**Background**

Builders of packaging and handling machines need a brushless servo motor that drives a pulley or pinion directly from a cabinet-mounted servo drive. It bolts to a metal machine plate in 40 °C air, often in a tight row with others. We expect to build 8,000 a year.

**Goals**

- Continuous stall torque 4.74 N m, peak 13.5 N m, and 1.9 kW at 5000 rpm.
- Rotor inertia no more than 0.0003 kg m², for fast indexing.
- Cogging no more than 0.1 N m peak to peak, for smooth slow running.
- 600 N radial load at the middle of the shaft end, for 20,000 hours at 3000 rpm.
- The installer can choose each cable's exit direction over at least 180°, without opening the motor.
- Connectors can be replaced without cutting a lead.

**Constraints**

- Supply: 460 V three-phase; 6.35 A continuous at stall and 23 A peak, both as the crest of the sine.
- The drive reads 2000 lines per turn with index and three commutation signals, on 5 V, and a contact that opens when the winding overheats.
- Existing cables: M23, nine positions for power and seventeen for feedback.
- Mounting to IEC 60072 FF115: four 10 mm holes on a 115 mm circle and a 95 j6 pilot.
- Shaft end 19 k6, reaching 40 mm from the mounting face, with a 6 × 6 × 25 key and an M6 centre hole.
- Flange and body within 110 mm square, connectors excepted. The connectors share one side and reach no more than 100 mm from the shaft axis.
- No more than 185 mm behind the mounting face whichever way the cables leave, cable plugs excluded.
- Mass no more than 5 kg.
- IP50 as delivered, with a seat for a standard 20 × 52 × 7 shaft seal.
- No holding brake.

## Design

**What the ratings mean inside the motor**

At 5000 rpm (524 rad/s), 1.9 kW is 3.6 N m. Stall therefore sets the copper loss. Peak torque sets the load on the key and the magnets, and the 600 N side load sets the front bearing.

**Getting the torque into 185 mm**

1. **Neodymium magnets on the rotor surface.** Ferrite has about a third of the remanence. It would need a stack near 150 mm instead of 51 mm, making the body about 250 mm long. Sixteen N42UH arcs, 3.5 mm thick, form two rows of eight poles.

2. **Twelve teeth, each wound by itself.** In a one-piece ring the slot mouths would be 1.7 mm wide, too narrow for a nozzle to lay 0.8 mm wire in ordered layers. Separate teeth are wound in the open, 59 turns each, then closed into a ring 89 mm outside and 51.2 mm inside. The rotor is 50.0 mm over its band, so the running gap is 0.6 mm.

3. **Four coils in series per phase, in star.**
   - I estimate 0.126 Wb of flux linkage hot: 1.5 × 4 pole pairs × 0.126 × 6.35 A = 4.8 N m.
   - Cold, at 0.14 Wb, the voltage at 5000 rpm is 0.14 × 2094 rad/s × √3/√2 = 360 V between lines, which leaves the drive room below 460 V.

4. **Thin sheet where the flux alternates.** It does so at 333 Hz in the stator, hence 0.35 mm M270-35A. The rotor's flux only ripples, so 0.5 mm M400-50A serves there.

5. **Two rotor packs, 7.5° apart.** Twelve teeth and eight poles cog every 15°, so half a period cancels most of it: an estimated 1.2 N m falls to 0.06. The same sheet serves both packs, because the front one is turned over on the shared key.

6. **Light, banded rotor.** Eight holes lie under the poles. Core 1.0, magnets 0.9, plates 0.2, shaft and rings 0.4 make 2.5 × 10⁻⁴ kg m². At full speed each 10.7 g magnet pulls 0.0107 × 0.023 × 524² = 68 N on 378 mm² of glue, or 0.18 MPa. A 0.2 mm glass band backs up the glue.

**Getting the heat out**

7. **Potted winding.** Each phase has 33.6 m of 0.75 mm copper, so 33.6 × 0.0172 / 0.442 = 1.3 Ω. Stall loses 1.5 × 6.35² × 1.3 = 79 W cold, 119 W with the copper at 150 °C. Heat-conducting epoxy fills slots and end turns.

8. **Housing shrunk and bonded on the stator.** The 0.1 mm interference vanishes 0.1 / (89 × 11.4 × 10⁻⁶) = 99 K above room temperature, near 119 °C. The estimated housing temperature comes close to that, so 180 °C epoxy holds the joint as well. A 2 mm key sets the stator's angle.

**Fitting between four flange bolts**

9. **Cross-shaped extruded housing.** M8 heads sit on the 115 mm circle and reach in to radius 51. A round tube that enclosed the M4 joint screws at radius 51 would hit them. The cross puts metal round the screws and draws its corners in to radius 49, which leaves 2 mm beside a 13 mm head.

10. **Cast end shields on turned spigots.** 90.94 mm spigots in 91 mm registers centre both bearings on the stator. The eight front screw heads lie 1.8 mm below the mounting face.

**Carrying the side load**

11. **6204 in front, 6203 behind.** Their centres are 88.5 mm apart and the load is 36.5 mm ahead of the front one, which carries 600 × 125 / 88.5 = 847 N. With the rotor's weight, about 6 N more, the 13.0 kN that the order asks for lasts (13,000 / 853)³ / 0.18 = 19,700 hours, short of 20,000. The order must rise to 13.5 kN, which gives 22,000. A 6203 there, at about 9.6 kN, would last some 8,000, and its 17 mm bore wouldn't pass the shaft end.

12. **The front bearing locates, the rear one floats.** Aluminium outgrows the steel shaft by 88.5 × 11.4 × 10⁻⁶ × 90 K = 0.09 mm. A wave spring of about 75 N takes this up, and an O-ring stops the floating ring from turning. Both bearings are C3, with polyurea grease and ACM seals for 150 °C.

13. **C45 shaft.** The worst section is the 19.5 mm grinding relief at the rear end of the front bearing's seat: 20.7 N m / 729 mm³ = 28 MPa in bending, or 85 if its sharp corner triples it, against about 250 that C45 bears in rotation. Peak torque puts 13.5 / 0.0095 = 1,420 N on the output key, about 23 MPa.

**Feedback and cables**

14. **Encoder on a flexure.** A rigid mount would turn shaft run-out into load on the encoder's bearings. A 0.4 mm spring-steel flexure, estimated at 90 N/mm or less, makes 0.04 mm of run-out 3.6 N. Curved slots let the commutation be trimmed.

15. **Swivelling M23 elbows.** Straight receptacles would fix the exit direction. The leads run gathered on the swivel axis to keyed plugs and a screwed earth lug, with slack in tied loops, so each connector lifts off whole. A closed sheath insulates the 150 °C thermal switch from the winding.

**How the pieces are made**

- Front flange, rear shield, rear cover: A380 die castings with draft, and 0.5 mm stock on the turned faces.
- Housing: 6063-T6 extrusion, sawn, bored and tapped. The key flutes stay as extruded.
- Stator and rotor sheets: stamped and phosphated. At 1,752 stator sheets a motor, that is 14 million a year.
- Tooth insulators: moulded PPS-GF40. Slot liners: PPSU film creased in a heated die.
- Connection board: four-layer FR4, with a copper layer for each phase and one for the star point.
- Shaft: turned, milled and ground. Output key: cut from drawn C45. Balance plates: stamped brass, reamed.
- Flexure: stamped and bent 301 strip. Label: die-cut PET.
- Bought: bearings, magnets, encoder, thermal switch, connectors, plugs, O-rings, screws, standard keys and the warning label.

**Order of assembly**

1. Stack, insulate and wind each tooth. Close the ring; add key, thermal switch and connection board.
2. Heat the housing to 170 °C, lower in the epoxy-wetted stator, and pot it under vacuum round a mandrel.
3. Build the rotor on the shaft, then band and balance it. Press on the rear bearing.
4. Bond the front bearing into the flange, fit the circlip, and press in the shaft.
5. Guide the rotor into the stator and tighten the eight flange screws.
6. Fit the rear shield with its spring and O-rings, then the encoder.
7. Fit the wired connectors, earth lug and plugs; tie the loops.
8. Hold the rotor with direct current, turn the encoder to its commutation edge and lock it.
9. Fit cover, both labels and output key.

For service, two notches let the cover be prised off its O-ring; the plugs and encoder are then in reach.

**Check against the brief**

| Target | Verdict |
|---|---|
| 4.74 N m stall | To be tested; 4.8 estimated, almost no margin; if short, the stack must be longer |
| 13.5 N m peak | To be tested; 14.6 estimated at 23 A, after saturation |
| 1.9 kW at 5000 rpm, 40 °C air | Voltage suits; heat to be worked out and tested, also in a tight row |
| Inertia 0.0003 kg m² | Met, 0.00025 |
| Cogging 0.1 N m | To be tested; 0.06 estimated |
| 600 N for 20,000 h | Missed at the 13.0 kN ordered, 19,700 h; the order must ask for 13.5 kN; grease life to be tested |
| Exit direction 180° | Met, 263° and 252° with the other elbow rearward; less when it is turned across, but their outward half circles never meet |
| Connector replacement | Met, keyed plugs and a screwed earth lug |
| Supply, signals, M23 cables | Met by 630 V 30 A connectors with 9 and 17 contacts, and 2000 lines on 5 V; the encoder order must still name four commutation cycles a turn |
| FF115 mounting, shaft end | Nominal sizes met: 10 mm holes on 115, pilot 95; shaft 19 × 40, key 6 × 6 × 25, M6. The pilot's j6 must go on the drawing |
| 110 mm square | Met, 98.5 over the labels |
| 100 mm from axis | Met, 90.6 |
| 185 mm behind face | Met, 168 at the worst swivel angle |
| 5 kg | 4.3 estimated; to be weighed |
| IP50, seal seat | Seat provided; IP50 to be tested |
| No brake | Met |
| 8,000 a year | Processes chosen for it |

Weak spots still open:

- The housing may pass 100 °C at full power. A hot-surface sign, ISO 7010 W017, sits on the connector side, since a neighbouring motor can hide the label on the flank. The manual must tell the machine builder to guard the housing wherever hands can reach; the buyer has yet to say whether that can be done.
- The encoder's space may reach 109 °C. The encoder and its plug are ordered for 115 °C, which leaves only 6 K. Full-power runs must confirm this before release, or a hotter-rated encoder is needed.
- Peak current sets an estimated 540 kA/m against magnets that bear about 600 at 150 °C. The drive's 23 A limit is essential. The field at the magnets' edges must still be worked out; if it is too high, they must be thicker or of a higher grade.

design.py (build123d, millimetres) builds the pieces and their assembly, and ends with product, the parts list, where each made piece names the folder of its shop programs. Its other words: bodies: what moves as one, the first standing still; joins: how the copies of a body hold; joints: a tree, each at 0 in the pose drawn; holds_by: the pair that keeps a setting, or hand, or load; flexible: thin and springy; cables: drawn only; order: each copy with the way it comes from, and how far; show: about six seconds of the product at work; stands: false if it is held, hung or bolted down; mounted: what a wall, door or bench holds; in_place: wound, tied or threaded where it sits; yearly: how many are made in a year; spec: the ratings, loads, sizes and flows of such a product; drives: what moves each axis; tools: tool points with their payload. Part 1 of 2:

FILE: design.py
"""Brushless servo motor with a 115 mm flange: 4.74 N m, 5000 rpm, incremental encoder, two swivelling M23 elbows.

Pieces on the motor's axis are drawn with z toward the rear and y toward the connectors.
"""
import functools
import math

from build123d import *


# Frame
FRAME = 98.3
HALF = FRAME / 2
FLANGE_T = 10.2
HOUSING_END = 106
HOUSING_L = HOUSING_END - FLANGE_T
SHIELD_L = 35
SHIELD_END = HOUSING_END + SHIELD_L
STOCK = 0.5  # on the machined faces of the die castings
TIE_R, TIE_HOLE = 51, 4.5
FRONT_TIES = [90 * quarter + angle for quarter in range(4) for angle in (30, 60)]
REAR_TIES = [30, 150, 240, 300]
TIE_THREAD, TIE_DRILLED = 15, 18
REGISTER_D, REGISTER_L = 91, 5.5
SPIGOT_D, SPIGOT_BORE, SPIGOT_L = 90.94, 85, 5
CORD, GROOVE_W, GROOVE_DEPTH, GROOVE_AT = 1.5, 2.2, 1.15, 2.4  # radial O-ring seals
LEAD_IN = 0.5

# Front flange: IEC 60072 FF115, with a seat for a 20 x 52 x 7 lip seal
BOLT_CIRCLE, BOLT_HOLE = 115, 10
PILOT_D, PILOT_H, PILOT_BORE = 95, 2.7, 84
FLANGE_CORNER, FLANGE_DRAFT = 8, 1.5
BOSS_D, BOSS_H, SEAL_D, SEAL_FLOOR = 59, 2, 52, 5.2
RIB_Z, RIB_ANGLE, POCKET_Z, POCKET_R = 1, 30, 5, 36
STEP_R, STEP_Z = 31.3, -1.4
MARK_R, MARK_D = 36.5, 6
SCREW_SEAT, SCREW_POCKET_R = 5.8, 4.1
NOTCH_R, NOTCH_W, NOTCH_CORNER = 44.2, 13, 2.5
FLANGE_WALL, HUB_D, LIP_D, LIP_T, GUSSET_T = 3.3, 56, 41, 3, 2.6
CHUCKING_D, CHUCKING_L = 54.6, 10  # turned on the hub with the spigot, to hold the flange for its front
CORNER_CORE_R, CORNER_CORE_W, CORNER_CORE_ARC, CORNER_CORE_DEPTH = 47.6, 2.5, 14, 6
CIRCLIP_T, CIRCLIP_GROOVE_D, CIRCLIP_GROOVE_W = 1.75, 49.5, 1.85  # DIN 472, 47 mm
CIRCLIP_ANGLE = 192

# Bearings: bore, inner ring, outside, width. Both have C3 clearance, 13 to 28 microns in front, of which the k5 seat takes 11; the outer rings take none.
FRONT_BEARING, FRONT_BEARING_AT = (20, 28.6, 47, 14), 9.5
REAR_BEARING, REAR_BEARING_AT = (17, 24.4, 40, 12), 99
FRONT_BORE_D = 47.02  # H7; the ring is bonded against its lip, so that it neither creeps nor shuttles when hot
CREEP_GROOVE_D = 42.6  # a greased O-ring, squeezed 13%, stops the floating ring from turning and lets it slide
FRONT_SHOULDER = FRONT_BEARING_AT + FRONT_BEARING[3]
SPRING_AT, CREEP_RING_AT = REAR_BEARING_AT + REAR_BEARING[3], REAR_BEARING_AT + REAR_BEARING[3] / 2
SPRING_OD, SPRING_ID, SPRING_T, SPRING_H, SPRING_BITE, SPRING_WAVES = 39.5, 32.8, 0.46, 2, 0.2, 3  # about 75 N of preload

# Housing
FLAT_W, CORNER_R, EDGE_R, ROOT_R = 64, 49, 3, 2
EXTRUDED_BORE, SHRINK = 87.6, 0.1  # the shrink fit lasts to 119 C; it is bonded too, with 180 C epoxy
FLUTES, FLUTE_W, FLUTE_TO = 4, 2.5, 45.2  # left as extruded: the upper one takes the stator's key with play, the others fill with resin
LABEL_W, LABEL_H, LABEL_T, LABEL_R = 60, 36, 0.2, 2
WARNING_R = 15  # from the middle of the hot-surface sign to its corners, before they are rounded

# Stator: 12 teeth, each a bonded stack of sheets
TEETH, SHEETS, SHEET_T, STACK_AT = 12, 146, 0.35, 36
STACK_L = SHEETS * SHEET_T
STACK_END, MIDDLE = STACK_AT + STACK_L, STACK_AT + STACK_L / 2
STATOR_D, STATOR_BORE = 89, 51.2
STATOR_SEAT_D = STATOR_D - SHRINK
TOOTH_W, NECK_X, YOKE_X, TIP_W, TIP_SLOPE = 7.2, 27.3, 39.6, 11.6, 20
TONGUE_AT, TONGUE_R, PEG_AT, PEG_HOLE = 42.8, 0.7, 41.2, 2
STATOR_KEY, STATOR_KEY_L, STATOR_KEYWAY_W, STATOR_KEY_AT, KEYED_TOOTH = 2, 20, 2.05, 43.1, 3  # DIN 6885
LINER_T, LINER_R, LINER_PAST = 0.35, 0.35, 2.7  # 3 mm from wire to steel round the liner's end
LINER_TIP, LINER_FLAP, LINER_GAP = 3.5, 13.6, 0.02
BRIDGE_H, BRIDGE_R, BRIDGE_WALL = 3.7, 1, 1.5
INNER_WALL_H, OUTER_WALL_H, OUTER_WALL_T, OUTER_WALL_W = 7.5, 10.5, 1.5, 19
FOOT_W, FOOT_END, FOOT_H, PEG_D, PEG_L = 5, 43, 1.8, 1.8, 2.5
WIRE_D, WIRE_PITCH = 0.8, 0.83  # 0.75 of copper, drawn over its enamel
LAYER_RISE = WIRE_PITCH * math.sin(math.radians(60))  # each layer lies in the grooves of the one below
LAYERS = [1] + [6] * 5 + [4] * 6 + [2] * 2  # wires above each other at each place from the yoke inward: 59 turns
FIRST_TURN_X = YOKE_X - LINER_T - WIRE_PITCH / 2
BOARD_OD, BOARD_ID, BOARD_T, COIL_HOLE, LEAD_PROUD = 86, 55, 1.6, 1.15, 0.7
BOARD_AT = STACK_END + OUTER_WALL_H
BOARD_NOTCH_W, BOARD_NOTCH_R = 7, 30.6
POUR_W, POUR_R, POUR_ANGLE = 6, 37, 62.5
RESIN_OVER, RESIN_AT_HUB, GATE_STUB = 1.1, 9, 0.12

# Thermal switch, on the end turns of the first tooth
SWITCH_L, SWITCH_W, SWITCH_T, SWITCH_AT = 9, 5.4, 2.8, 30.9
SHEATH_T, SLEEVE_D, SLEEVE_AT = 0.5, 3.2, 28.2  # reinforced insulation from the winding, all the way to the socket

# Rotor: 8 poles on two packs of sheets
POLES, CORE_D, CORE_BORE, CORE_HOLE, CORE_HOLES_R = 8, 42.6, 24, 4.5, 17
PACK_SHEETS, PACK_SHEET_T = 51, 0.5
CORE_L = 2 * PACK_SHEETS * PACK_SHEET_T
CORE_END, CORE_MIDDLE = STACK_AT + CORE_L, STACK_AT + CORE_L / 2
SKEW = 180 / math.lcm(TEETH, POLES)  # between the packs: half a cogging period, which leaves 0.06 N m of 1.2
CORE_TURN = 180 / POLES - SKEW / 2  # from keyway to pole; the front pack is turned over on the same key, which gives the skew
RIDGE_W, RIDGE_H = 1.6, 0.7
MAGNET_L, MAGNET_T, MAGNET_ARC, GLUE_LINE, BAND_T = 25.4, 3.5, 40, 0.04, 0.2  # 23 A sets 540 kA/m against the magnets, which bear 600 at 150 C
PLATE_D, PLATE_T, SHEET_BORE = 49, 2, 24.1  # the plates are shrunk on the seat, the packs slide on and are bonded
CORE_KEY, CORE_KEY_L, CORE_KEY_DEPTH, CORE_KEYWAY_W, CORE_KEYWAY_TO = 4, 40, 2.5, 4.1, 13.8  # DIN 6885

# Shaft end: IEC 60072, 19 k6 x 40, key 6 x 6, centre hole DIN 332 M6
SHAFT_D, SHAFT_L, TIP_CHAMFER, SHOULDER_AT = 19, 40, 0.8, -3.9
KEY_W, KEY_L, KEYWAY_W, KEY_DEPTH, KEY_EDGE, RUN_OUT_R = 6, 25, 5.97, 3.5, 0.3, 16
KEY_ANGLE = 45
CENTRE_M, CENTRE_THREAD, CENTRE_DRILL, CENTRE_SINK = 6, 16, 21, 9.4
LAND_D, FRONT_SEAT_D = 19.96, 20.01  # k5, pressed with retaining compound: it holds 10 kN of thrust, more than the balls bear
COLLAR_D, CORE_SEAT_D, REAR_COLLAR_D, REAR_SEAT_D, NECK_D, HUB_SEAT_D = 27, 24.04, 22, 17.01, 13, 9.51
RELIEF_W, RELIEF_DEPTH = 2, 0.25
NUT_M, NUT_PITCH, SHAFT_END = 8, 1, 147.2
HUB_FLAT, HUB_FLAT_AT = 4.25, 126  # clocks the encoder's hub to both keys

# Rear shield
DRUM_R, DRUM_DRAFT = 48, 2.7
PAD_W, PAD_DRAFT = 74.5, 1.5
LUG_R, LUG_L = 4.2, 14
DRUM_RIBS, DRUM_RIB_AT, DRUM_RIB_R = (16, 164, 196, 344), 46.4, 2.6
WEB_AT, WEB_T, WEB_HOLE, REAR_HUB_D = SPRING_AT + SPRING_H - HOUSING_END, 3.5, 17, 47
REAR_BORE_D, CHAMBER_R, COVER_SEAT_D, COVER_SEAT_L = 40.02, 43.1, 87, 5.5
SHIELD_GUSSETS, POST_THREAD = (45, 90, 145, 270, 325), 6.2
PHASE_WINDOW, SWITCH_WINDOW = (11, 23), (9, 11)
POST_R, POST_D, POST_TOP = 25.5, 7, 24
EARTH_AT, EARTH_TURN, EARTH_BOSS_D, EARTH_TOP = (14, -32.5), 105, 9, 13.5
PRY_W, PRY_H, PRY_R = 6, 1.5, 44.8
WIRE_HOLE, WIRE_HOLE_DRAFT = 20, 2.5
BASE_THREAD, TAP_RUN = 4.2, 0.8  # blind, so that no screw hole passes the seals
FRONT_POCKET, FRONT_POCKET_DEPTH = [(33.5, 33), (34.5, 34), (30, 39.5), (30, 47), (13, 47), (13, 45.3), (20.5, 42.5), (27.5, 38.3)], 7
REAR_POCKET, REAR_POCKET_DEPTH = [(29.5, 36.5), (29.5, 47), (14, 47), (14, 44.5), (22, 41.5)], 5
EARTH_LUG_T, EARTH_LUG_L, LUG_BARREL_AT, LUG_BARREL_D = 0.8, 12, 6.5, 3.4

# Rear cover
COVER_T, COVER_H, COVER_WALL, COVER_PILOT_D, DOME_R, DOME_TOP_R = 3, 10, 2.5, 86.94, 33.5, 30.5
DOME_BAND = 8  # the dome is steep to this height, for the lathe's jaws
COVER_SCREW_AT, COVER_BOSS_R, COVER_HOLE, COVER_PILOT_HOLE, COVER_PILOT_DEPTH = 33.3, 4, 3.4, 2.3, 8
COVER_RIM = DRUM_R - (SHIELD_L + STOCK) * math.tan(math.radians(DRUM_DRAFT))

# Encoder and its flexure
ENCODER_D, ENCODER_H, ENCODER_BOSS_D, ENCODER_AT, ENCODER_PAD, ENCODER_THREAD = 36.8, 22.1, 31, 119.8, 6, 6
HUB_BORE, HUB_OD, HUB_L, HUB_FLAT_L, HUB_AT = 9.53, 15, 19, 10, 119
FLEXURE_T, FLEXURE_BEND, FLEXURE_D, FLEXURE_BORE, FLEXURE_AT = 0.4, 1.6, 34, 22, 118  # 90 N/mm or less across the shaft, 25 along it
LEG_AT, LEG_W, LEG_CORNER, LEG_H, LEG_HOLE, LEG_HOLE_AT = 19.2, 12, 1.5, 15.5, 2.7, 12
EAR_TO, EAR_SLOT_W, EAR_SLOT_ARC = 29.5, 3.3, 12  # the keys and the flat leave 3 degrees either way to be trimmed
EAR_AT = HOUSING_END + POST_TOP - FLEXURE_AT

# Plugs and sockets inside the motor: radial and tangential size, height, and how deep the plug goes in
PLUG_W, PLUG_L, PLUG_FROM, PLUG_TO, PLUG_Z, PLUG_PITCH, PLUG_ANGLE = 4, 10.5, 14, 23, 11, 1.25, -45  # the encoder's
PHASE_PLUG, PHASE_PITCH = (5, 16.6, 17, 8), 5.7
HEADER_H, HEADER_WALL, HEADER_R, HEADER_ANGLE, HEADER_PIN, HEADER_HOLE = 15, 1.2, 33.2, 212, 1.3, 1.6
SWITCH_PLUG, SWITCH_PITCH, SWITCH_SOCKET_H, SWITCH_SOCKET_AT = (2.4, 4.4, 11, 5), 2, 8, 107
PLUG_PLAY, PLUG_KEY = 0.05, 0.4

# Leads
POWER_WIRE, SIGNAL_WIRE, BUNDLE_D = 2.2, 0.9, 6
STRAP_W, STRAP_T, STRAP_HEAD = 2.5, 0.9, 4

# Connectors: M23 x 1 angled receptacles on 28 mm flanges
ELBOW_X, ELBOW_AT = 21.2, 124.5
FEEDBACK_TURN, POWER_TURN = 14, 27
BASE_W, BASE_T, BASE_H, BASE_SCREWS, NECK_TOP, BASE_NECK_D = 28, 2.6, 7, 22.6, 9.5, 25
BARREL_D, BARREL_Z, CROWN, CROWN_W, CROWN_EDGE = 26.6, 27.2, 14.2, 21, 10.6
FEEDBACK_BARREL_L, POWER_BARREL_L, FEEDBACK_NOSE_L, POWER_NOSE_L = 23, 24.5, 41, 42
NOSE_D, MITRE_BAND, LATCH_W, LATCH_H, SEAM = 23, 2.8, 7, 2.6, 0.4
NOSE_GROOVE_W, NOSE_FLAT_AT, NOSE_FLAT = 1.5, 6, 0.3
ELBOW_BORE, SWIVEL_D, SWIVEL_L, NOSE_BORE, NOSE_SEAT_D, INSERT_AT, INSERT_L = 18, 22.5, 6, 19.5, 22, 19, 10
BASE_SEAL_D, PIN_AT, PIN_L, THICK_PIN, THIN_PIN = 21.5, 17, 20, 2, 1


def polar(r, angle):
    return r * math.cos(math.radians(angle)), r * math.sin(math.radians(angle))


def slope(angle):
    return math.tan(math.radians(angle))


def outline(corners, plane=Plane.XY):
    """A closed sketch through (u, v) corners; a third number rounds that corner."""
    anticlockwise = sum(a[0] * b[1] - b[0] * a[1] for a, b in zip(corners, [*corners[1:], corners[0]])) > 0
    with BuildSketch(mode=Mode.PRIVATE) as sketch:
        Polygon(*[c[:2] for c in (corners if anticlockwise else corners[::-1])], align=None)
        for u, v, radius in (c for c in corners if len(c) == 3):
            fillet(sketch.vertices().sort_by_distance((u, v, 0))[0], radius)
    return plane * sketch.face()


def spun(corners):
    """A half section through (radius, z) corners, to be revolved about z."""
    return outline(corners, Plane.XZ)


def drill_point(d, z, angle=140):
    return z + d / 2 / slope(angle / 2)


def spigot_line(d, root, way):
    """The outside of a spigot from its root, with the O-ring's groove and a lead-in."""
    r, low = d / 2, d / 2 - GROOVE_DEPTH
    steps = [(r, 0), (r, GROOVE_AT - GROOVE_W / 2), (low, GROOVE_AT - GROOVE_W / 2), (low, GROOVE_AT + GROOVE_W / 2),
             (r, GROOVE_AT + GROOVE_W / 2), (r, SPIGOT_L - LEAD_IN), (r - LEAD_IN, SPIGOT_L)]
    return [(radius, root + way * along) for radius, along in steps]


# ---------------------------------------------------------------- frame

def screw_pocket(side):
    """The floor of a flange screw's pocket at the top edge: steep toward the corner, flared toward the middle."""
    x, y = polar(TIE_R, 60)
    out, top, flare = x + SCREW_POCKET_R, HALF + 2, slope(42)
    heel = y - SCREW_POCKET_R / slope((90 - 48) / 2)
    corners = [(out, heel, SCREW_POCKET_R), (out, HALF - 2.2, 3), (out + 4.2, top), (out - (top - heel) * flare, top)]
    return outline([(side * c[0], *c[1:]) for c in corners], Plane.XY.offset(SCREW_SEAT))


def rib_outline(inner, outer, z, inset=0):
    half = slope(RIB_ANGLE / 2)
    return outline([(inner, inset - inner * half, 1), (outer, inset - outer * half, 1), (outer, outer * half - inset, 1), (inner, inner * half - inset, 1)], Plane.XY.offset(z))


@functools.cache
def flange_casting():
    front, back, floor = -PILOT_H - STOCK, FLANGE_T + STOCK, POCKET_Z + FLANGE_WALL
    spigot_end, hub_end, boss = back + SPIGOT_L, FRONT_SHOULDER + LIP_T, -BOSS_H - STOCK
    with BuildPart(mode=Mode.PRIVATE) as hollow:  # four gussets stay between hub and spigot
        revolve(spun([(HUB_D / 2, spigot_end), (HUB_D / 2 + 0.5, floor, 1), (POCKET_R + 1.2, floor, 2), (SPIGOT_BORE / 2 - 0.4, RIB_Z + 2.4, 0.8), (SPIGOT_BORE / 2, spigot_end)]))
        with BuildSketch(Plane.XY.offset(RIB_Z)):
            with PolarLocations((HUB_D + SPIGOT_BORE) / 4, 4):
                Rectangle((SPIGOT_BORE - HUB_D) / 2 + 4, GUSSET_T + 1)
        extrude(amount=spigot_end - RIB_Z - 1.5, taper=3, mode=Mode.SUBTRACT)
    with BuildPart(mode=Mode.PRIVATE) as rib:  # it steps up at the boss
        extrude(rib_outline(27.5, 43.5, POCKET_Z + 0.5, -0.4), amount=STEP_Z - POCKET_Z - 0.5, taper=5)
        revolve(spun([(STEP_R - 0.1, STEP_Z - 0.5), (STEP_R + 0.5, RIB_Z, 0.5), (HALF, RIB_Z), (HALF, STEP_Z - 0.5)]), mode=Mode.SUBTRACT)
    with BuildPart() as casting:
        with BuildSketch(Plane.XY.offset(back)):
            RectangleRounded(FRAME, FRAME, FLANGE_CORNER)
        extrude(amount=-back - STOCK, taper=FLANGE_DRAFT)
        # pilot rim, spigot and bearing hub
        revolve(spun([(0, front), (PILOT_D / 2 + 0.4, front), (PILOT_D / 2 + 0.6, 0), (SPIGOT_D / 2 + 0.7, back - 1), (SPIGOT_D / 2 + 0.4, spigot_end),
                      (HUB_D / 2 + 0.4, spigot_end), (HUB_D / 2, spigot_end), (HUB_D / 2 - 0.4, hub_end), (0, hub_end)]))
        # recess in the face, with four broad ribs on the diagonals
        revolve(spun([(0, front), (0, boss), (BOSS_D / 2, boss), (BOSS_D / 2 + 0.5, POCKET_Z, 1), (POCKET_R, POCKET_Z, 2), (PILOT_BORE / 2 - 0.4, RIB_Z - 0.6, 1), (PILOT_BORE / 2, front)]), mode=Mode.SUBTRACT)
        with PolarLocations(0, 4, 45):
            add(rib.part)
        with BuildSketch(Plane.XY.offset(RIB_Z)):
            with PolarLocations(MARK_R, 4, 45):
                Circle(MARK_D / 2)
        extrude(amount=0.2, mode=Mode.SUBTRACT)
        # hollow back that follows the recess, and cored corners
        add(hollow.part, mode=Mode.SUBTRACT)
        for quarter in range(4):
            extrude(Rot(0, 0, 45 + 90 * quarter) * rib_outline(30, 40, floor + 0.5, FLANGE_WALL), amount=RIB_Z - POCKET_Z - 0.5, taper=5, mode=Mode.SUBTRACT)
        with BuildSketch(Plane.XY.offset(back)):
            with PolarLocations(0, 4):
                SlotArc(CenterArc((0, 0), CORNER_CORE_R, 45 - CORNER_CORE_ARC / 2, CORNER_CORE_ARC, mode=Mode.PRIVATE), CORNER_CORE_W)
        extrude(amount=-CORNER_CORE_DEPTH, taper=3, mode=Mode.SUBTRACT)
        # cored bore, bolt holes and screw pockets
        seat = FRONT_BORE_D / 2
        revolve(spun([(0, front), (SEAL_D / 2 - 0.25, front), (SEAL_D / 2 - 0.75, SEAL_FLOOR - STOCK, 0.8), (seat - 0.25, SEAL_FLOOR - STOCK), (seat - 1, FRONT_SHOULDER - STOCK, 0.8),
                      (LIP_D / 2, FRONT_SHOULDER - STOCK), (LIP_D / 2 + 0.3, hub_end), (0, hub_end)]), mode=Mode.SUBTRACT)
        with BuildSketch(Plane.XY.offset(-STOCK)):
            with PolarLocations(BOLT_CIRCLE / 2, 4, 45):
                Circle(BOLT_HOLE / 2 - 0.25)
        extrude(amount=back + STOCK, taper=3, mode=Mode.SUBTRACT)
        for quarter in range(4):
            for side in (1, -1):
                extrude(Rot(0, 0, 90 * quarter) * screw_pocket(side), amount=front - SCREW_SEAT - 0.5, taper=-3.5, mode=Mode.SUBTRACT)
    return casting.part


def make_front_flange():
    seat, groove_at = FRONT_BORE_D / 2, FRONT_BEARING_AT - CIRCLIP_GROOVE_W
    with BuildPart() as flange:
        add(flange_casting())
        # mounting face, pilot, seal seat, circlip groove and bearing seat
        revolve(spun([(0, -10), (FRAME, -10), (FRAME, 0), (PILOT_D / 2, 0), (PILOT_D / 2, 0.3 - PILOT_H), (PILOT_D / 2 - 0.3, -PILOT_H), (POCKET_R, -PILOT_H), (POCKET_R, -BOSS_H),
                      (SEAL_D / 2 + 0.3, -BOSS_H), (SEAL_D / 2, 0.5 - BOSS_H), (SEAL_D / 2, SEAL_FLOOR), (seat + LEAD_IN, SEAL_FLOOR), (seat, SEAL_FLOOR + LEAD_IN), (seat, groove_at),
                      (CIRCLIP_GROOVE_D / 2, groove_at), (CIRCLIP_GROOVE_D / 2, FRONT_BEARING_AT), (seat, FRONT_BEARING_AT), (seat, FRONT_SHOULDER), (0, FRONT_SHOULDER)]), mode=Mode.SUBTRACT)
        # joint face, spigot and chucking diameter
        end, hub_end = FLANGE_T + SPIGOT_L, FRONT_SHOULDER + LIP_T
        revolve(spun([(CHUCKING_D / 2, hub_end - CHUCKING_L), (HUB_D / 2 + 1, hub_end - CHUCKING_L), (HUB_D / 2 + 1, hub_end), (CHUCKING_D / 2, hub_end)]), mode=Mode.SUBTRACT)
        revolve(spun([(FRAME, FLANGE_T), *spigot_line(SPIGOT_D, FLANGE_T, 1), (POCKET_R, end), (POCKET_R, end + 5), (FRAME, end + 5)]), mode=Mode.SUBTRACT)
        with BuildSketch():
            for angle in FRONT_TIES:
                with PolarLocations(NOTCH_R + 4, 1, angle):
                    RectangleRounded(8, NOTCH_W, NOTCH_CORNER)
        extrude(amount=-PILOT_H, mode=Mode.SUBTRACT)
        with PolarLocations(BOLT_CIRCLE / 2, 4, 45):
            Hole(BOLT_HOLE / 2)
        with Locations(*[polar(TIE_R, angle) for angle in FRONT_TIES]):
            Hole(TIE_HOLE / 2)
    return flange.part


@functools.cache
def flutes():
    with BuildSketch(mode=Mode.PRIVATE) as sketch:
        with PolarLocations(FLUTE_TO - 1.5, FLUTES):
            RectangleRounded(3, FLUTE_W, 0.4)
    return sketch.sketch


@functools.cache
def housing_section():
    with BuildSketch(mode=Mode.PRIVATE) as section:
        RectangleRounded(FRAME, FLAT_W, EDGE_R)
        RectangleRounded(FLAT_W, FRAME, EDGE_R)
        Circle(CORNER_R)
        fillet([v for v in section.vertices() if abs(math.hypot(v.X, v.Y) - CORNER_R) < 0.01], ROOT_R)
        Circle(EXTRUDED_BORE / 2, mode=Mode.SUBTRACT)
        add(flutes(), mode=Mode.SUBTRACT)
    return section.sketch


def tapped_hole(m, core, thread, drilled, sink=0):
    """Half section of a blind tapped hole that runs toward +z, the thread at its major diameter."""
    mouth = [(sink / 2, 0), (m / 2, (sink - m) / 2 / slope(30))] if sink else [(m / 2, 0)]
    return spun([(0, 0), *mouth, (m / 2, thread), (core / 2, thread), (core / 2, drilled), (0, drill_point(core, drilled))])


def tool_for(section):
    with BuildPart(mode=Mode.PRIVATE) as tool:
        revolve(section)
    return tool.part


def make_housing():
    shoulder, register, seat = STACK_AT - FLANGE_T, REGISTER_D / 2, STATOR_SEAT_D / 2
    hole = tool_for(tapped_hole(4, 3.3, TIE_THREAD, TIE_DRILLED))
    with BuildPart() as housing:
        extrude(housing_section(), amount=HOUSING_L)
        # registers for the shields, and the stator's seat with its relieved shoulder
        revolve(spun([(0, 0), (register + LEAD_IN, 0), (register, 2 * LEAD_IN), (register, REGISTER_L), (0, REGISTER_L)]), mode=Mode.SUBTRACT)
        step = HOUSING_L - REGISTER_L
        revolve(spun([(0, shoulder), (seat + RELIEF_DEPTH, shoulder), (seat + RELIEF_DEPTH, shoulder + RELIEF_W), (seat, shoulder + RELIEF_W),
                      (seat, step - 2 * LEAD_IN), (seat + LEAD_IN, step), (register, step),
                      (register, HOUSING_L - 2 * LEAD_IN), (register + LEAD_IN, HOUSING_L), (0, HOUSING_L)]), mode=Mode.SUBTRACT)
        with Locations(*[polar(TIE_R, angle) for angle in FRONT_TIES]):
            add(hole, mode=Mode.SUBTRACT)
        with Locations(*[(*polar(TIE_R, angle), HOUSING_L) for angle in REAR_TIES]):
            add(hole, rotation=(180, 0, 0), mode=Mode.SUBTRACT)
    return housing.part


COVER_SCREWS = [(x * COVER_SCREW_AT, y * COVER_SCREW_AT) for x in (1, -1) for y in (1, -1)]
POSTS = [(0, POST_R), (0, -POST_R)]
BASE_HOLES = [(x * BASE_SCREWS / 2, y * BASE_SCREWS / 2) for x in (1, -1) for y in (1, -1)]
PAD = Plane(origin=(0, HALF, ELBOW_AT - HOUSING_END), x_dir=(-1, 0, 0), z_dir=(0, 1, 0))


def wire_core(x):
    """The tapered core that forms a wire hole in the connector pad."""
    with BuildPart(mode=Mode.PRIVATE) as core:
        with BuildSketch(PAD.offset(2)):
            with Locations((x, 0)):
                Circle(WIRE_HOLE / 2 + 2 * slope(WIRE_HOLE_DRAFT))
        extrude(amount=-26, taper=WIRE_HOLE_DRAFT)
    return core.part


@functools.cache
def shield_casting():
    back, end, nose, floor = -STOCK, SHIELD_L + STOCK, -SPIGOT_L - STOCK, WEB_AT + WEB_T
    hub_end, seat = REAR_BEARING_AT - HOUSING_END, REAR_BORE_D / 2
    with BuildPart() as casting:
        revolve(spun([(0, nose), (SPIGOT_D / 2 + 0.4, nose), (SPIGOT_D / 2 + 0.7, back, 0.6), (DRUM_R, back), (DRUM_R - (end - back) * slope(DRUM_DRAFT), end), (0, end)]))
        # connector pad, screw lugs, cover bosses and ribs
        sections = ((back, PAD_W / 2, HALF + STOCK + 0.3), (end, PAD_W / 2 - (end - back) * slope(PAD_DRAFT), HALF + STOCK - 0.2))
        loft([outline([(-side, 20), (side, 20), (side, top), (-side, top)], Plane.XY.offset(z)) for z, side, top in sections], ruled=True)
        with BuildSketch(Plane.XY.offset(back)):
            for angle in REAR_TIES:
                with PolarLocations(TIE_R - 3, 1, angle):
                    SlotCenterToCenter(6, 2 * LUG_R)
        extrude(amount=LUG_L - back, taper=1.3)
        with BuildSketch(Plane.XY.offset(back)):
            with Locations(*[spot for spot in COVER_SCREWS if spot[1] < 0]):
                Circle(COVER_BOSS_R + 0.6)
            with Locations(*[polar(DRUM_RIB_AT, angle) for angle in DRUM_RIBS]):
                Circle(DRUM_RIB_R)
        extrude(amount=end - back, taper=1)
        # encoder chamber with its posts and the earth boss
        revolve(spun([(0, floor), (CHAMBER_R - 1, floor, 1.5), (CHAMBER_R, end), (0, end)]), mode=Mode.SUBTRACT)
        for spots, d, top in ((POSTS, POST_D + 1.8, POST_TOP), ([EARTH_AT], EARTH_BOSS_D + 0.4, EARTH_TOP)):
            with BuildSketch(Plane.XY.offset(floor - 0.5)):
                with Locations(*spots):
                    Circle(d / 2)
            extrude(amount=top + STOCK - floor + 0.5, taper=3)
        # two notches to prise the cover off
        with BuildSketch(Plane.XY.offset(SHIELD_L - PRY_H)):
            with PolarLocations(PRY_R + 2, 2):
                RectangleRounded(4, PRY_W, 0.8)
        extrude(amount=PRY_H + STOCK, taper=-3, mode=Mode.SUBTRACT)
        # room behind the stator, bearing hub, gussets, and a window for each socket
        revolve(spun([(0, nose), (SPIGOT_BORE / 2, nose), (SPIGOT_BORE / 2 - 0.6, WEB_AT, 1.5), (0, WEB_AT)]), mode=Mode.SUBTRACT)
        revolve(spun([(seat - 0.25, hub_end), (REAR_HUB_D / 2, hub_end), (REAR_HUB_D / 2 + 0.6, WEB_AT, 1), (REAR_HUB_D / 2 + 2, WEB_AT), (REAR_HUB_D / 2 + 2, WEB_AT + 1),
                      (0, WEB_AT + 1), (0, WEB_AT - STOCK), (seat - 0.85, WEB_AT - STOCK, 0.8)]))
        with BuildSketch(Plane.XY.offset(WEB_AT + 0.5)):
            for angle in SHIELD_GUSSETS:
                with PolarLocations((REAR_HUB_D + SPIGOT_BORE) / 4, 1, angle):
                    Rectangle((SPIGOT_BORE - REAR_HUB_D) / 2 + 2, GUSSET_T + 0.6)
        extrude(amount=-WEB_AT - 0.5, taper=3)
        with BuildSketch(Plane.XY.offset(WEB_AT - 1)):
            Circle(WEB_HOLE / 2)
            with PolarLocations(HEADER_R, 1, HEADER_ANGLE):
                RectangleRounded(*PHASE_WINDOW, 2)
            with Locations((SLEEVE_AT + 2, 0)):
                RectangleRounded(*SWITCH_WINDOW, 2)
        extrude(amount=WEB_T + 1.5, taper=-4, mode=Mode.SUBTRACT)
        # wire holes, and pockets that core out the pad's corners
        for side in (1, -1):
            add(wire_core(side * ELBOW_X), mode=Mode.SUBTRACT)
            for corners, z, depth in ((FRONT_POCKET, back, FRONT_POCKET_DEPTH), (REAR_POCKET, end, -REAR_POCKET_DEPTH)):
                extrude(outline([(side * x, y, 0.6) for x, y in corners], Plane.XY.offset(z + depth)), amount=-depth, taper=-3, mode=Mode.SUBTRACT)
    return casting.part


def make_rear_shield():
    hub_end, seat, cover = REAR_BEARING_AT - HOUSING_END, REAR_BORE_D / 2, COVER_SEAT_D / 2
    pilot_hole = tool_for(spun([(0, 0), (COVER_PILOT_HOLE / 2, 0), (COVER_PILOT_HOLE / 2, COVER_PILOT_DEPTH), (0, drill_point(COVER_PILOT_HOLE, COVER_PILOT_DEPTH))]))
    base_hole, post_hole = (tool_for(tapped_hole(3, 2.5, thread, thread + TAP_RUN)) for thread in (BASE_THREAD, POST_THREAD))
    with BuildPart() as shield:
        add(shield_casting())
        # joint face, spigot and bearing seat
        revolve(spun([(FRAME, 0), *spigot_line(SPIGOT_D, 0, -1), (POCKET_R, -SPIGOT_L), (POCKET_R, -10), (FRAME, -10)]), mode=Mode.SUBTRACT)
        revolve(spun([(0, hub_end), (seat + LEAD_IN, hub_end), (seat, hub_end + LEAD_IN), (seat, WEB_AT), (0, WEB_AT)]), mode=Mode.SUBTRACT)
        with Locations((0, 0, CREEP_RING_AT - HOUSING_END)):
            Cylinder(CREEP_GROOVE_D / 2, GROOVE_W, mode=Mode.SUBTRACT)
        # cover face and seat, post tops and pad
        revolve(spun([(0, SHIELD_L - COVER_SEAT_L), (cover, SHIELD_L - COVER_SEAT_L), (cover, SHIELD_L - 2 * LEAD_IN), (cover + LEAD_IN, SHIELD_L),
                      (FRAME, SHIELD_L), (FRAME, SHIELD_L + 5), (0, SHIELD_L + 5)]), mode=Mode.SUBTRACT)
        with Locations(*[(*spot, POST_TOP) for spot in POSTS], (*EARTH_AT, EARTH_TOP)):
            Cylinder(EARTH_BOSS_D / 2 + 0.5, 1, align=(Align.CENTER, Align.CENTER, Align.MIN), mode=Mode.SUBTRACT)
        split(bisect_by=PAD, keep=Keep.BOTTOM)
        with Locations(*[polar(TIE_R, angle) for angle in REAR_TIES]):
            Hole(TIE_HOLE / 2)
        with Locations(*[(*spot, SHIELD_L) for spot in COVER_SCREWS]):
            add(pilot_hole, rotation=(180, 0, 0), mode=Mode.SUBTRACT)
        # M3 in the posts and the pad, M4 in the earth boss
        with Locations(*[(*spot, POST_TOP) for spot in POSTS]):
            add(post_hole, rotation=(180, 0, 0), mode=Mode.SUBTRACT)
        with Locations((*EARTH_AT, EARTH_TOP)):
            Hole(2, EARTH_TOP - WEB_AT + 1)
        with Locations(PAD):
            with Locations((ELBOW_X, 0), (-ELBOW_X, 0)):
                with Locations(*BASE_HOLES):
                    add(base_hole, rotation=(180, 0, 0), mode=Mode.SUBTRACT)
    return shield.part


@functools.cache
def cover_casting():
    rim, nose, inside = COVER_RIM, -SPIGOT_L - STOCK, COVER_H - COVER_WALL
    pilot = COVER_PILOT_D / 2
    with BuildPart() as casting:
        with BuildSketch(Plane.XY.offset(-STOCK)) as plate:
            Circle(rim)
            with PolarLocations(COVER_SCREW_AT * math.sqrt(2) - 3, 4, 45):
                SlotCenterToCenter(6, 2 * COVER_BOSS_R)
            fillet([v for v in plate.vertices() if abs(math.hypot(v.X, v.Y) - rim) < 0.01 and abs(v.Y) > 1], 0.8)
        extrude(amount=COVER_T + STOCK, taper=3)
        revolve(spun([(0, nose), (pilot + 0.4, nose), (pilot + 0.7, -STOCK, 0.6), (rim - 1, -STOCK), (rim - 1, COVER_T), (DOME_R, COVER_T, 0.8), (DOME_R - 0.2, DOME_BAND, 1), (DOME_TOP_R, COVER_H, 2), (0, COVER_H)]))
        revolve(spun([(0, nose), (pilot - 3, nose), (pilot - 3.5, 0, 1), (DOME_R - COVER_WALL, 0, 2), (DOME_R - COVER_WALL - 0.5, inside, 2.5), (0, inside)]), mode=Mode.SUBTRACT)
        with BuildSketch(Plane.XY.offset(COVER_H)):
            Circle(DOME_TOP_R - 5)
        extrude(amount=-0.4, mode=Mode.SUBTRACT)
        with BuildSketch(Plane.XY.offset(-STOCK)):
            with Locations(*COVER_SCREWS):
                Circle(COVER_HOLE / 2)
        extrude(amount=COVER_T + STOCK, taper=-3, mode=Mode.SUBTRACT)
    return casting.part


def make_rear_cover():
    with BuildPart() as cover:
        add(cover_casting())
        revolve(spun([(FRAME, 0), *spigot_line(COVER_PILOT_D, 0, -1), (POCKET_R, -SPIGOT_L), (POCKET_R, -10), (FRAME, -10)]), mode=Mode.SUBTRACT)
    return cover.part


def make_label():
    with BuildPart() as label:
        with BuildSketch():
            RectangleRounded(LABEL_W, LABEL_H, LABEL_R)
        extrude(amount=LABEL_T)
    return label.part


def make_warning_label():
    """The triangular hot-surface sign; its print isn't drawn."""
    with BuildPart() as sign:
        extrude(outline([(*polar(WARNING_R, angle), LABEL_R) for angle in (90, 210, 330)]), amount=LABEL_T)
    return sign.part


# ---------------------------------------------------------------- shaft

def relief(d, z, way, width=RELIEF_W):
    """A grinding relief on a seat of diameter d beside the shoulder at z; the seat lies toward way."""
    low = d / 2 - RELIEF_DEPTH
    return [(d / 2, z + way * width), (low, z + way * width), (low, z)][::-way]


def shaft_line():
    """The shaft's outline from tip to tail."""
    plate_at, core_end, bearing_end, hub_end = STACK_AT - PLATE_T, CORE_END + PLATE_T + 1, SPRING_AT + LEAD_IN, HUB_AT + HUB_L - LEAD_IN
    return [(SHAFT_D / 2 - TIP_CHAMFER, -SHAFT_L), (SHAFT_D / 2, TIP_CHAMFER - SHAFT_L), (SHAFT_D / 2, SHOULDER_AT), (LAND_D / 2, SHOULDER_AT + LEAD_IN),
            (LAND_D / 2, FRONT_BEARING_AT - 1.5), (FRONT_SEAT_D / 2, FRONT_BEARING_AT - 0.5), *relief(FRONT_SEAT_D, FRONT_SHOULDER, -1),
            (COLLAR_D / 2, FRONT_SHOULDER), (COLLAR_D / 2, plate_at), *relief(CORE_SEAT_D, plate_at, 1, RELIEF_W / 2), (CORE_SEAT_D / 2, core_end - LEAD_IN),
            (REAR_COLLAR_D / 2, core_end + 1.5), (REAR_COLLAR_D / 2, REAR_BEARING_AT), *relief(REAR_SEAT_D, REAR_BEARING_AT, 1),
            (REAR_SEAT_D / 2, bearing_end - LEAD_IN), (REAR_SEAT_D / 2 - LEAD_IN, bearing_end + LEAD_IN), (NECK_D / 2, bearing_end + LEAD_IN), (NECK_D / 2, HUB_AT),
            *relief(HUB_SEAT_D, HUB_AT, 1), (HUB_SEAT_D / 2, hub_end - 2), (NUT_M / 2, hub_end - 1), (NUT_M / 2, SHAFT_END - LEAD_IN), (NUT_M / 2 - LEAD_IN, SHAFT_END)]


def make_shaft():
    floor, key_end = SHAFT_D / 2 - KEY_DEPTH, KEY_L - SHAFT_L
    centre = tool_for(tapped_hole(CENTRE_M, 5, CENTRE_THREAD, CENTRE_DRILL, CENTRE_SINK))
    with BuildPart() as shaft:
        revolve(spun([(0, -SHAFT_L), *shaft_line(), (0, SHAFT_END)]))
        with Locations((0, 0, -SHAFT_L)):
            add(centre, mode=Mode.SUBTRACT)
        # keyway, open at the tip, running out toward the motor
        with BuildSketch(Plane.YZ):
            with Locations((floor + RUN_OUT_R, key_end - KEY_L)):
                SlotCenterToCenter(2 * KEY_L, 2 * RUN_OUT_R, rotation=90)
        extrude(amount=KEYWAY_W / 2, both=True, mode=Mode.SUBTRACT)
        # seat of the key that clocks the core
        with BuildSketch(Plane.YZ.offset(CORE_BORE / 2 - CORE_KEY_DEPTH)):
            with Locations((0, CORE_MIDDLE)):
                SlotOverall(CORE_KEY_L, CORE_KEY, rotation=90)
        extrude(amount=CORE_KEY, mode=Mode.SUBTRACT)
        # flat that clocks the encoder's hub
        with Locations((HUB_FLAT, 0, HUB_FLAT_AT)):
            Box(HUB_SEAT_D, HUB_SEAT_D, HUB_L, align=(Align.MIN, Align.CENTER, Align.MIN), mode=Mode.SUBTRACT)
    return shaft.part


def make_key():
    with BuildPart() as key:
        with BuildSketch():
            RectangleRounded(KEY_W, KEY_W, KEY_EDGE)
        extrude(amount=KEY_L)
    return key.part


# ---------------------------------------------------------------- rotor

@functools.cache
def rotor_sheet_outline():
    with BuildSketch(mode=Mode.PRIVATE) as sheet:
        Circle(CORE_D / 2)
        with PolarLocations(CORE_D / 2, POLES, 180 / POLES):  # ridges that space the magnets
            RectangleRounded(2 * RIDGE_H, RIDGE_W, 0.3)
        with PolarLocations(CORE_HOLES_R, POLES):  # under the poles, where the flux is least
            Circle(CORE_HOLE / 2, mode=Mode.SUBTRACT)
        Circle(SHEET_BORE / 2, mode=Mode.SUBTRACT)
        with PolarLocations(CORE_KEYWAY_TO / 2, 1, -CORE_TURN):
            RectangleRounded(CORE_KEYWAY_TO, CORE_KEYWAY_W, 0.3, mode=Mode.SUBTRACT)
    return sheet.sketch


def make_rotor_lamination():
    with BuildPart() as sheet:
        extrude(rotor_sheet_outline(), amount=PACK_SHEET_T)
    return sheet.part


def make_balance_plate():
    with BuildPart() as plate:
        with BuildSketch():
            Circle(PLATE_D / 2)
            Circle(CORE_BORE / 2, mode=Mode.SUBTRACT)
        extrude(amount=PLATE_T)
    return plate.part


def make_magnet():
    inner = CORE_D / 2 + GLUE_LINE
    with BuildPart() as magnet:
        revolve(Rot(0, 0, -MAGNET_ARC / 2) * spun([(inner, 0), (CORE_D / 2 + MAGNET_T, 0), (CORE_D / 2 + MAGNET_T, MAGNET_L), (inner, MAGNET_L)]), revolution_arc=MAGNET_ARC)
    return magnet.part


def ring(bore, outside, height):
    with BuildPart() as part:
        with BuildSketch():
            Circle(outside / 2)
            Circle(bore / 2, mode=Mode.SUBTRACT)
        extrude(amount=height)
    return part.part


def make_rotor_band():
    return ring(CORE_D + 2 * MAGNET_T, CORE_D + 2 * (MAGNET_T + BAND_T), CORE_L)


def parallel_key(size, length):
    with BuildPart() as key:
        with BuildSketch():
            SlotOverall(length, size)
        extrude(amount=size)
    return key.part


def make_core_key():
    return parallel_key(CORE_KEY, CORE_KEY_L)


# ---------------------------------------------------------------- stator: a tooth points along -x, toward the axis

TIP_X = NECK_X - (TIP_W - TOOTH_W) / 2 * slope(TIP_SLOPE)


def tip_corners(side):
    return [(NECK_X, side * TOOTH_W / 2, 0.2), (TIP_X, side * TIP_W / 2), (STATOR_BORE / 2 - 3, side * TIP_W / 2)][::side]


@functools.cache
def stator_sheet_outline():
    half = 180 / TEETH
    joint = YOKE_X * slope(half)
    with BuildSketch(mode=Mode.PRIVATE) as sheet:
        add(outline([*tip_corners(-1), (YOKE_X, -TOOTH_W / 2, 0.2), (YOKE_X, -joint), polar(STATOR_D, -half), polar(STATOR_D, half),
                     (YOKE_X, joint), (YOKE_X, TOOTH_W / 2, 0.2), *tip_corners(1)]))
        Circle(STATOR_D / 2, mode=Mode.INTERSECT)
        Circle(STATOR_BORE / 2, mode=Mode.SUBTRACT)
        # tongue and groove to the neighbours, and the hole for the insulator's peg
        with Locations(polar(TONGUE_AT, half)):
            Circle(TONGUE_R)
        with Locations(polar(TONGUE_AT, -half)):
            Circle(TONGUE_R + 0.05, mode=Mode.SUBTRACT)
        with Locations((PEG_AT, 0)):
            Circle(PEG_HOLE / 2, mode=Mode.SUBTRACT)
        with Locations((STATOR_KEY_AT + STATOR_KEY, 0)):
            RectangleRounded(2 * STATOR_KEY, STATOR_KEYWAY_W, 0.1, mode=Mode.SUBTRACT)
    return sheet.sketch


def make_stator_lamination():
    with BuildPart() as sheet:
        extrude(stator_sheet_outline(), amount=SHEET_T)
    return sheet.part


def make_stator_key():
    return parallel_key(STATOR_KEY, STATOR_KEY_L)


def make_tooth_insulator():
    with BuildPart() as cap:
        # the bridge that the wire is wound over, between an inner and an outer wall
        extrude(outline([(-TOOTH_W / 2, 0), (TOOTH_W / 2, 0), (TOOTH_W / 2, BRIDGE_H, BRIDGE_R), (-TOOTH_W / 2, BRIDGE_H, BRIDGE_R)], Plane.YZ.offset(NECK_X - 0.4)), amount=YOKE_X - NECK_X + 0.8)
        with BuildSketch():
            add(outline([(c[0], c[1]) for c in (*tip_corners(-1), *tip_corners(1))]))
            Circle(STATOR_BORE / 2 + 0.2, mode=Mode.SUBTRACT)
        extrude(amount=INNER_WALL_H, taper=0.7)
        with BuildSketch():
            with Locations((YOKE_X + OUTER_WALL_T / 2, 0)):
                RectangleRounded(OUTER_WALL_T, OUTER_WALL_W, 0.4)
        extrude(amount=OUTER_WALL_H, taper=0.7)
        fillet([edge for edge in cap.edges() if abs(edge.center().X - YOKE_X) < 0.1 and 0.1 < edge.center().Z < BRIDGE_H + 0.1], LINER_T)
        with BuildSketch():
            with Locations(((NECK_X + YOKE_X) / 2, 0)):
                RectangleRounded(YOKE_X - NECK_X - 1, TOOTH_W - 2 * BRIDGE_WALL, 0.8)
        extrude(amount=BRIDGE_H - BRIDGE_WALL, taper=2, mode=Mode.SUBTRACT)
        fillet(cap.faces().filter_by(Plane.XY).filter_by_position(Axis.Z, BRIDGE_H - BRIDGE_WALL - 0.01, BRIDGE_H - BRIDGE_WALL + 0.01).edges(), BRIDGE_WALL / 3)
        # foot and peg
        with BuildSketch():
            with Locations(((YOKE_X + 0.5 + FOOT_END) / 2, 0)):
                RectangleRounded(FOOT_END - YOKE_X - 0.5, FOOT_W, 0.5)
        extrude(amount=FOOT_H)
        with BuildSketch():
            with Locations((PEG_AT, 0)):
                Circle(PEG_D / 2)
        extrude(amount=-PEG_L)
        chamfer(cap.edges().sort_by(Axis.Z)[0], 0.3)
    return cap.part


def liner_corners(inset=0):
    """The liner's section, inset from its outer face: over the tooth's tip, along tooth and yoke, and back down the middle of the slot."""
    half, side = 180 / TEETH, TOOTH_W / 2
    (tip_y, tip_x), (flap_x, flap_y) = polar(1, TIP_SLOPE), polar(1, half)
    joint = YOKE_X * slope(half) - LINER_GAP
    return [(NECK_X - LINER_TIP * tip_x + inset * tip_y, side + LINER_TIP * tip_y + inset * tip_x), (NECK_X + inset * slope((90 - TIP_SLOPE) / 2), side + inset),
            (YOKE_X - inset, side + inset), (YOKE_X - inset, joint - inset * slope((90 + half) / 2)),
            (YOKE_X - LINER_FLAP * flap_x + inset * flap_y, joint - LINER_FLAP * flap_y - inset * flap_x)]


def make_slot_liner():
    """Wraps the +y side of a coil: its flap is held open for winding, then lies on the coil and parts the phases; z runs from the middle of the stack."""
    outer, inner = ([line[0], *[(*corner, radius) for corner in line[1:-1]], line[-1]] for line, radius in ((liner_corners(), LINER_R + LINER_T), (liner_corners(LINER_T), LINER_R)))
    with BuildPart() as liner:
        extrude(outline([*outer, *inner[::-1]]), amount=STACK_L / 2 + LINER_PAST, both=True)
    return liner.part


def layer_size(layer):
    """Half width, half length and corner radius of the wire's centre line in that layer."""
    build = WIRE_D / 2 + layer * LAYER_RISE
    return TOOTH_W / 2 + LINER_T + build, STACK_L / 2 + BRIDGE_H + build, BRIDGE_R + build


COIL_START = (FIRST_TURN_X, -layer_size(0)[0])
COIL_END = (FIRST_TURN_X - WIRE_PITCH, layer_size(max(LAYERS) - 1)[0])


def make_coil():
    """The winding, with both leads rising through the board; z runs from the middle of the stack."""
    wide, long, radius = layer_size(0)
    inside, nick, half = wide - WIRE_D / 2, WIRE_D / 4, WIRE_PITCH / 2
    ridges = []
    for place, depth in enumerate(LAYERS):
        x, top = FIRST_TURN_X - place * WIRE_PITCH, layer_size(depth - 1)[0] + WIRE_D / 2
        ridges += [corner for corner in ((x + half, top - nick), (x + half - nick, top), (x - half + nick, top), (x - half, top - nick))
                   if not ridges or math.dist(corner, ridges[-1]) > 0.01]
    with BuildPart() as coil:
        with BuildSketch(Plane.YZ, mode=Mode.PRIVATE) as track:
            RectangleRounded(2 * wide, 2 * long, radius)
        first, last = ridges[0][0], ridges[-1][0]
        sweep(outline([(first - nick, inside), (first, inside + nick), *ridges, (last, inside + nick), (last + nick, inside)]), path=Plane.YZ * track.sketch_local.wire(), clean=False)
        with BuildSketch(Plane.XY.offset(STACK_L / 2 + OUTER_WALL_H + BOARD_T + LEAD_PROUD)):
            with Locations(COIL_START, COIL_END):
                Circle(WIRE_D / 2 - 0.01)
        extrude(amount=-OUTER_WALL_H - BOARD_T - LEAD_PROUD, clean=False)
    return coil.part


def turned(point, angle):
    x, y, _ = Vector(point).rotate(Axis.Z, angle)
    return x, y


COIL_PADS = [(turned(COIL_START, 360 / TEETH * k), turned(COIL_END, 360 / TEETH * k)) for k in range(TEETH)]
HEADER_PINS = [(0, k * PHASE_PITCH) for k in (1, 0, -1)]  # U, V, W
TERMINALS = [turned((HEADER_R, y), HEADER_ANGLE) for _, y in HEADER_PINS]

@functools.cache
def board_outline():
    with BuildSketch(mode=Mode.PRIVATE) as board:
        Circle(BOARD_OD / 2)
        Circle(BOARD_ID / 2, mode=Mode.SUBTRACT)
        with Locations((BOARD_NOTCH_R / 2, 0)):  # passes over the thermal switch's socket
            RectangleRounded(BOARD_NOTCH_R, BOARD_NOTCH_W, 1, mode=Mode.SUBTRACT)
        with PolarLocations(POUR_R + POUR_W, 4, POUR_ANGLE):  # the resin goes in and the air comes out here
            SlotOverall(2 * POUR_W, POUR_W, mode=Mode.SUBTRACT)
    return board.sketch


def make_connection_board():
    with BuildPart() as board:
        with BuildSketch():
            add(board_outline())
            with Locations(*[pad for pair in COIL_PADS for pad in pair]):
                Circle(COIL_HOLE / 2, mode=Mode.SUBTRACT)
            with Locations(*TERMINALS):
                Circle(HEADER_HOLE / 2, mode=Mode.SUBTRACT)
        extrude(amount=BOARD_T)
    return board.part


def plug_outline(size, play=0):
    """A plug's section, with the rib that keys it."""
    across, along = size[0] + 2 * play, size[1] + 2 * play
    with BuildSketch(mode=Mode.PRIVATE) as section:
        Rectangle(across, along)
        with Locations((across / 2, size[1] / 4)):
            Rectangle(2 * PLUG_KEY, 1 + 2 * play)
    return section.sketch


def plug(size):
    with BuildPart() as part:
        extrude(plug_outline(size), amount=size[2])
        chamfer(part.faces().sort_by(Axis.Z)[0].edges(), 0.3)
    return part.part


def socket(size, height, wall):
    with BuildPart() as part:
        Box(size[0] + 2 * wall, size[1] + 2 * wall, height, align=(Align.CENTER, Align.CENTER, Align.MIN))
        extrude(Pos(0, 0, height) * plug_outline(size, PLUG_PLAY), amount=-size[3], mode=Mode.SUBTRACT)
    return part.part


def make_phase_header():
    body = socket(PHASE_PLUG, HEADER_H, HEADER_WALL)
    with BuildPart() as header:
        add(body)
        with Locations(*HEADER_PINS):
            Cylinder(HEADER_PIN / 2, BOARD_T + LEAD_PROUD, align=(Align.CENTER, Align.CENTER, Align.MAX))
    return header.part


def make_phase_plug():
    return plug(PHASE_PLUG)


def make_switch_socket():
    return socket(SWITCH_PLUG, SWITCH_SOCKET_H, 0.8)


def make_switch_plug():
    return plug(SWITCH_PLUG)


SHEATH_AT = MIDDLE + layer_size(3)[1] + WIRE_D / 2
SLEEVE_FOOT = STACK_END + INNER_WALL_H + 0.1


def make_thermal_switch():
    with BuildPart() as switch:
        with BuildSketch():
            RectangleRounded(SWITCH_W, SWITCH_L, 1)
        extrude(amount=SWITCH_T)
    return switch.part


def make_switch_sheath():
    """A closed cap round the switch, and the sleeve that takes its leads past the board; x runs from the motor's axis."""
    switch = make_thermal_switch()
    with BuildPart() as sheath:
        with BuildSketch():
            with Locations((SWITCH_AT, 0)):
                RectangleRounded(SWITCH_W + 2 * SHEATH_T, SWITCH_L + 2 * SHEATH_T, 1 + SHEATH_T)
        extrude(amount=SWITCH_T + 2 * SHEATH_T)
        for inset, mode in ((0, Mode.ADD), (SHEATH_T, Mode.SUBTRACT)):
            with BuildSketch(Plane.XY.offset(SWITCH_SOCKET_AT - SHEATH_AT)):
                with Locations((SLEEVE_AT, 0)):
                    Circle(SLEEVE_D / 2 - inset)
            extrude(amount=SLEEVE_FOOT + inset - SWITCH_SOCKET_AT, mode=mode)
        with Locations((SWITCH_AT, 0, SHEATH_T)):
            add(switch, mode=Mode.SUBTRACT)
    return sheath.part


def make_encapsulation():
    """The resin round end turns and board, in the slots' mouths and in the flutes; z runs from the middle of the stack.

    It is poured under vacuum, front end down, round a plain mandrel of the stator's bore. The mandrel's foot shuts the housing and its flutes, and both draw out forward.
    """
    # the resin between the wires isn't drawn
    end, gap, bore = STACK_L / 2, 0.02, STATOR_BORE / 2
    front, board, mouth = -end - OUTER_WALL_H, end + OUTER_WALL_H, liner_corners()[0][0] - gap
    top = board + BOARD_T + RESIN_OVER
    with BuildPart(mode=Mode.PRIVATE) as tooth:
        for layer, x in ((3, NECK_X), (5, FIRST_TURN_X - (LAYERS.count(6) + 0.5) * WIRE_PITCH - gap)):
            wide, long, radius = (size + WIRE_D / 2 + gap for size in layer_size(layer))
            with BuildSketch(Plane.YZ.offset(x)):
                RectangleRounded(2 * wide, 2 * long, radius - 1)
            extrude(amount=YOKE_X + 0.5 - x)
        for x0, x1, wide, high in ((bore - 2, NECK_X + 0.5, TIP_W, INNER_WALL_H), (YOKE_X - LINER_T - gap, YOKE_X + OUTER_WALL_T + gap, OUTER_WALL_W, OUTER_WALL_H), (YOKE_X, FOOT_END + GATE_STUB, FOOT_W, FOOT_H)):
            with Locations(((x0 + x1) / 2, 0)):
                Box(x1 - x0, wide + 2 * gap, 2 * (end + high + gap))
        with Locations(*[(*lead, end) for lead in (COIL_START, COIL_END)]):
            Box(WIRE_D + 0.4, WIRE_D + 2 * gap, top - end - 0.3, align=(Align.CENTER, Align.CENTER, Align.MIN))
    with BuildPart() as resin:
        yoke = (YOKE_X + gap) / math.cos(math.pi / TEETH)
        revolve(spun([(bore, -end - RESIN_AT_HUB), (HUB_D / 2 + 0.5, -end - RESIN_AT_HUB), (HUB_D / 2 + 2, front), (EXTRUDED_BORE / 2, front), (EXTRUDED_BORE / 2, -end), (yoke - 0.5, -end), (yoke - 0.5, end),
                      (STATOR_SEAT_D / 2, end), (STATOR_SEAT_D / 2, top), (bore, top)]))
        extrude(Pos(0, 0, front) * flutes(), amount=top - front)
        with BuildSketch():
            Circle(STATOR_D / 2 + gap)
            Circle(YOKE_X - 1, mode=Mode.SUBTRACT)
        extrude(amount=end, both=True, mode=Mode.SUBTRACT)
        with BuildSketch():
            RegularPolygon(yoke, TEETH, rotation=180 / TEETH)
            RegularPolygon(mouth, TEETH, major_radius=False, rotation=180 / TEETH, mode=Mode.SUBTRACT)
        extrude(amount=end + LINER_PAST + gap, both=True, mode=Mode.SUBTRACT)
        with PolarLocations(0, TEETH):
            add(tooth.part, mode=Mode.SUBTRACT)
        with BuildSketch(Plane.XY.offset(board)):
            Circle(BOARD_OD / 2 + gap)
            Circle(BOARD_ID / 2 - gap, mode=Mode.SUBTRACT)
        extrude(amount=BOARD_T, mode=Mode.SUBTRACT)
        with Locations((0, 0, board - LEAD_PROUD - gap)):
            with PolarLocations(HEADER_R, 1, HEADER_ANGLE):
                Box(PHASE_PLUG[0] + 2 * (HEADER_WALL + gap), PHASE_PLUG[1] + 2 * (HEADER_WALL + gap), HEADER_H, align=(Align.CENTER, Align.CENTER, Align.MIN), mode=Mode.SUBTRACT)
        with Locations((SWITCH_AT, 0, SHEATH_AT - MIDDLE)):
            Box(SWITCH_W + 2 * (SHEATH_T + gap), SWITCH_L + 2 * (SHEATH_T + gap), board + MIDDLE - SHEATH_AT, align=(Align.CENTER, Align.CENTER, Align.MIN), mode=Mode.SUBTRACT)
        with Locations((SLEEVE_AT, 0, end + INNER_WALL_H)):
            Cylinder(SLEEVE_D / 2 + gap, OUTER_WALL_H, align=(Align.CENTER, Align.CENTER, Align.MIN), mode=Mode.SUBTRACT)
        with PolarLocations(STATOR_KEY_AT + STATOR_KEY, 1, 360 / TEETH * KEYED_TOOTH):
            with Locations((0, 0, -end)):
                Box(2 * STATOR_KEY, 2 * STATOR_KEY, STATOR_KEY_L, align=(Align.CENTER, Align.CENTER, Align.MIN), mode=Mode.SUBTRACT)
    return resin.part


# ---------------------------------------------------------------- encoder

@functools.cache
def flexure_ring():
    """The flat ring, with the roots of its four legs."""
    with BuildSketch(mode=Mode.PRIVATE) as flat:
        Circle(FLEXURE_D / 2)
        with PolarLocations(0, 2, angular_range=180):
            Rectangle(2 * (LEG_AT - FLEXURE_BEND), LEG_W)
        fillet([v for v in flat.vertices() if abs(math.hypot(v.X, v.Y) - FLEXURE_D / 2) < 0.01 and min(abs(v.X), abs(v.Y)) > 1], 0.8)
        Circle(FLEXURE_BORE / 2, mode=Mode.SUBTRACT)
    return flat.sketch


def make_encoder_flexure():
    """Two upright legs are screwed to the encoder and give along x; two more end in ears on the posts and give along y. All four are stiff against turning."""
    inner, outer, root, back = FLEXURE_BEND, FLEXURE_BEND + FLEXURE_T, LEG_AT - FLEXURE_BEND - 0.1, LEG_AT + FLEXURE_T
    heel = [(LEG_AT, FLEXURE_T, inner), (root, FLEXURE_T), (root, 0), (back, 0, outer)]
    with BuildPart(mode=Mode.PRIVATE) as leg:
        extrude(outline([*heel, (back, LEG_H), (LEG_AT, LEG_H)], Plane.XZ), amount=LEG_W / 2, both=True)
        fillet(leg.edges().filter_by(Axis.X).group_by(Axis.Z)[-1], LEG_CORNER)
        with Locations(Plane.YZ * Pos(0, LEG_HOLE_AT)):
            Hole(LEG_HOLE / 2, 2 * LEG_AT)
    with BuildPart(mode=Mode.PRIVATE) as ear:
        extrude(outline([*heel, (back, EAR_AT, inner), (EAR_TO, EAR_AT), (EAR_TO, EAR_AT + FLEXURE_T), (LEG_AT, EAR_AT + FLEXURE_T, outer)], Plane.XZ), amount=LEG_W / 2, both=True)
        fillet(ear.edges().filter_by(Axis.Z).group_by(Axis.X)[-1], LEG_CORNER)
        with BuildSketch(Plane.XY.offset(EAR_AT)):
            SlotArc(CenterArc((0, 0), POST_R, -EAR_SLOT_ARC / 2, EAR_SLOT_ARC, mode=Mode.PRIVATE), EAR_SLOT_W)
        extrude(amount=FLEXURE_T, mode=Mode.SUBTRACT)
    with BuildPart() as flexure:
        extrude(flexure_ring(), amount=FLEXURE_T)
        with PolarLocations(0, 2):
            add(leg.part)
        with PolarLocations(0, 2, 90):
            add(ear.part)
    return flexure.part


ENCODER_SCREW_Z = FLEXURE_AT + LEG_HOLE_AT - ENCODER_AT
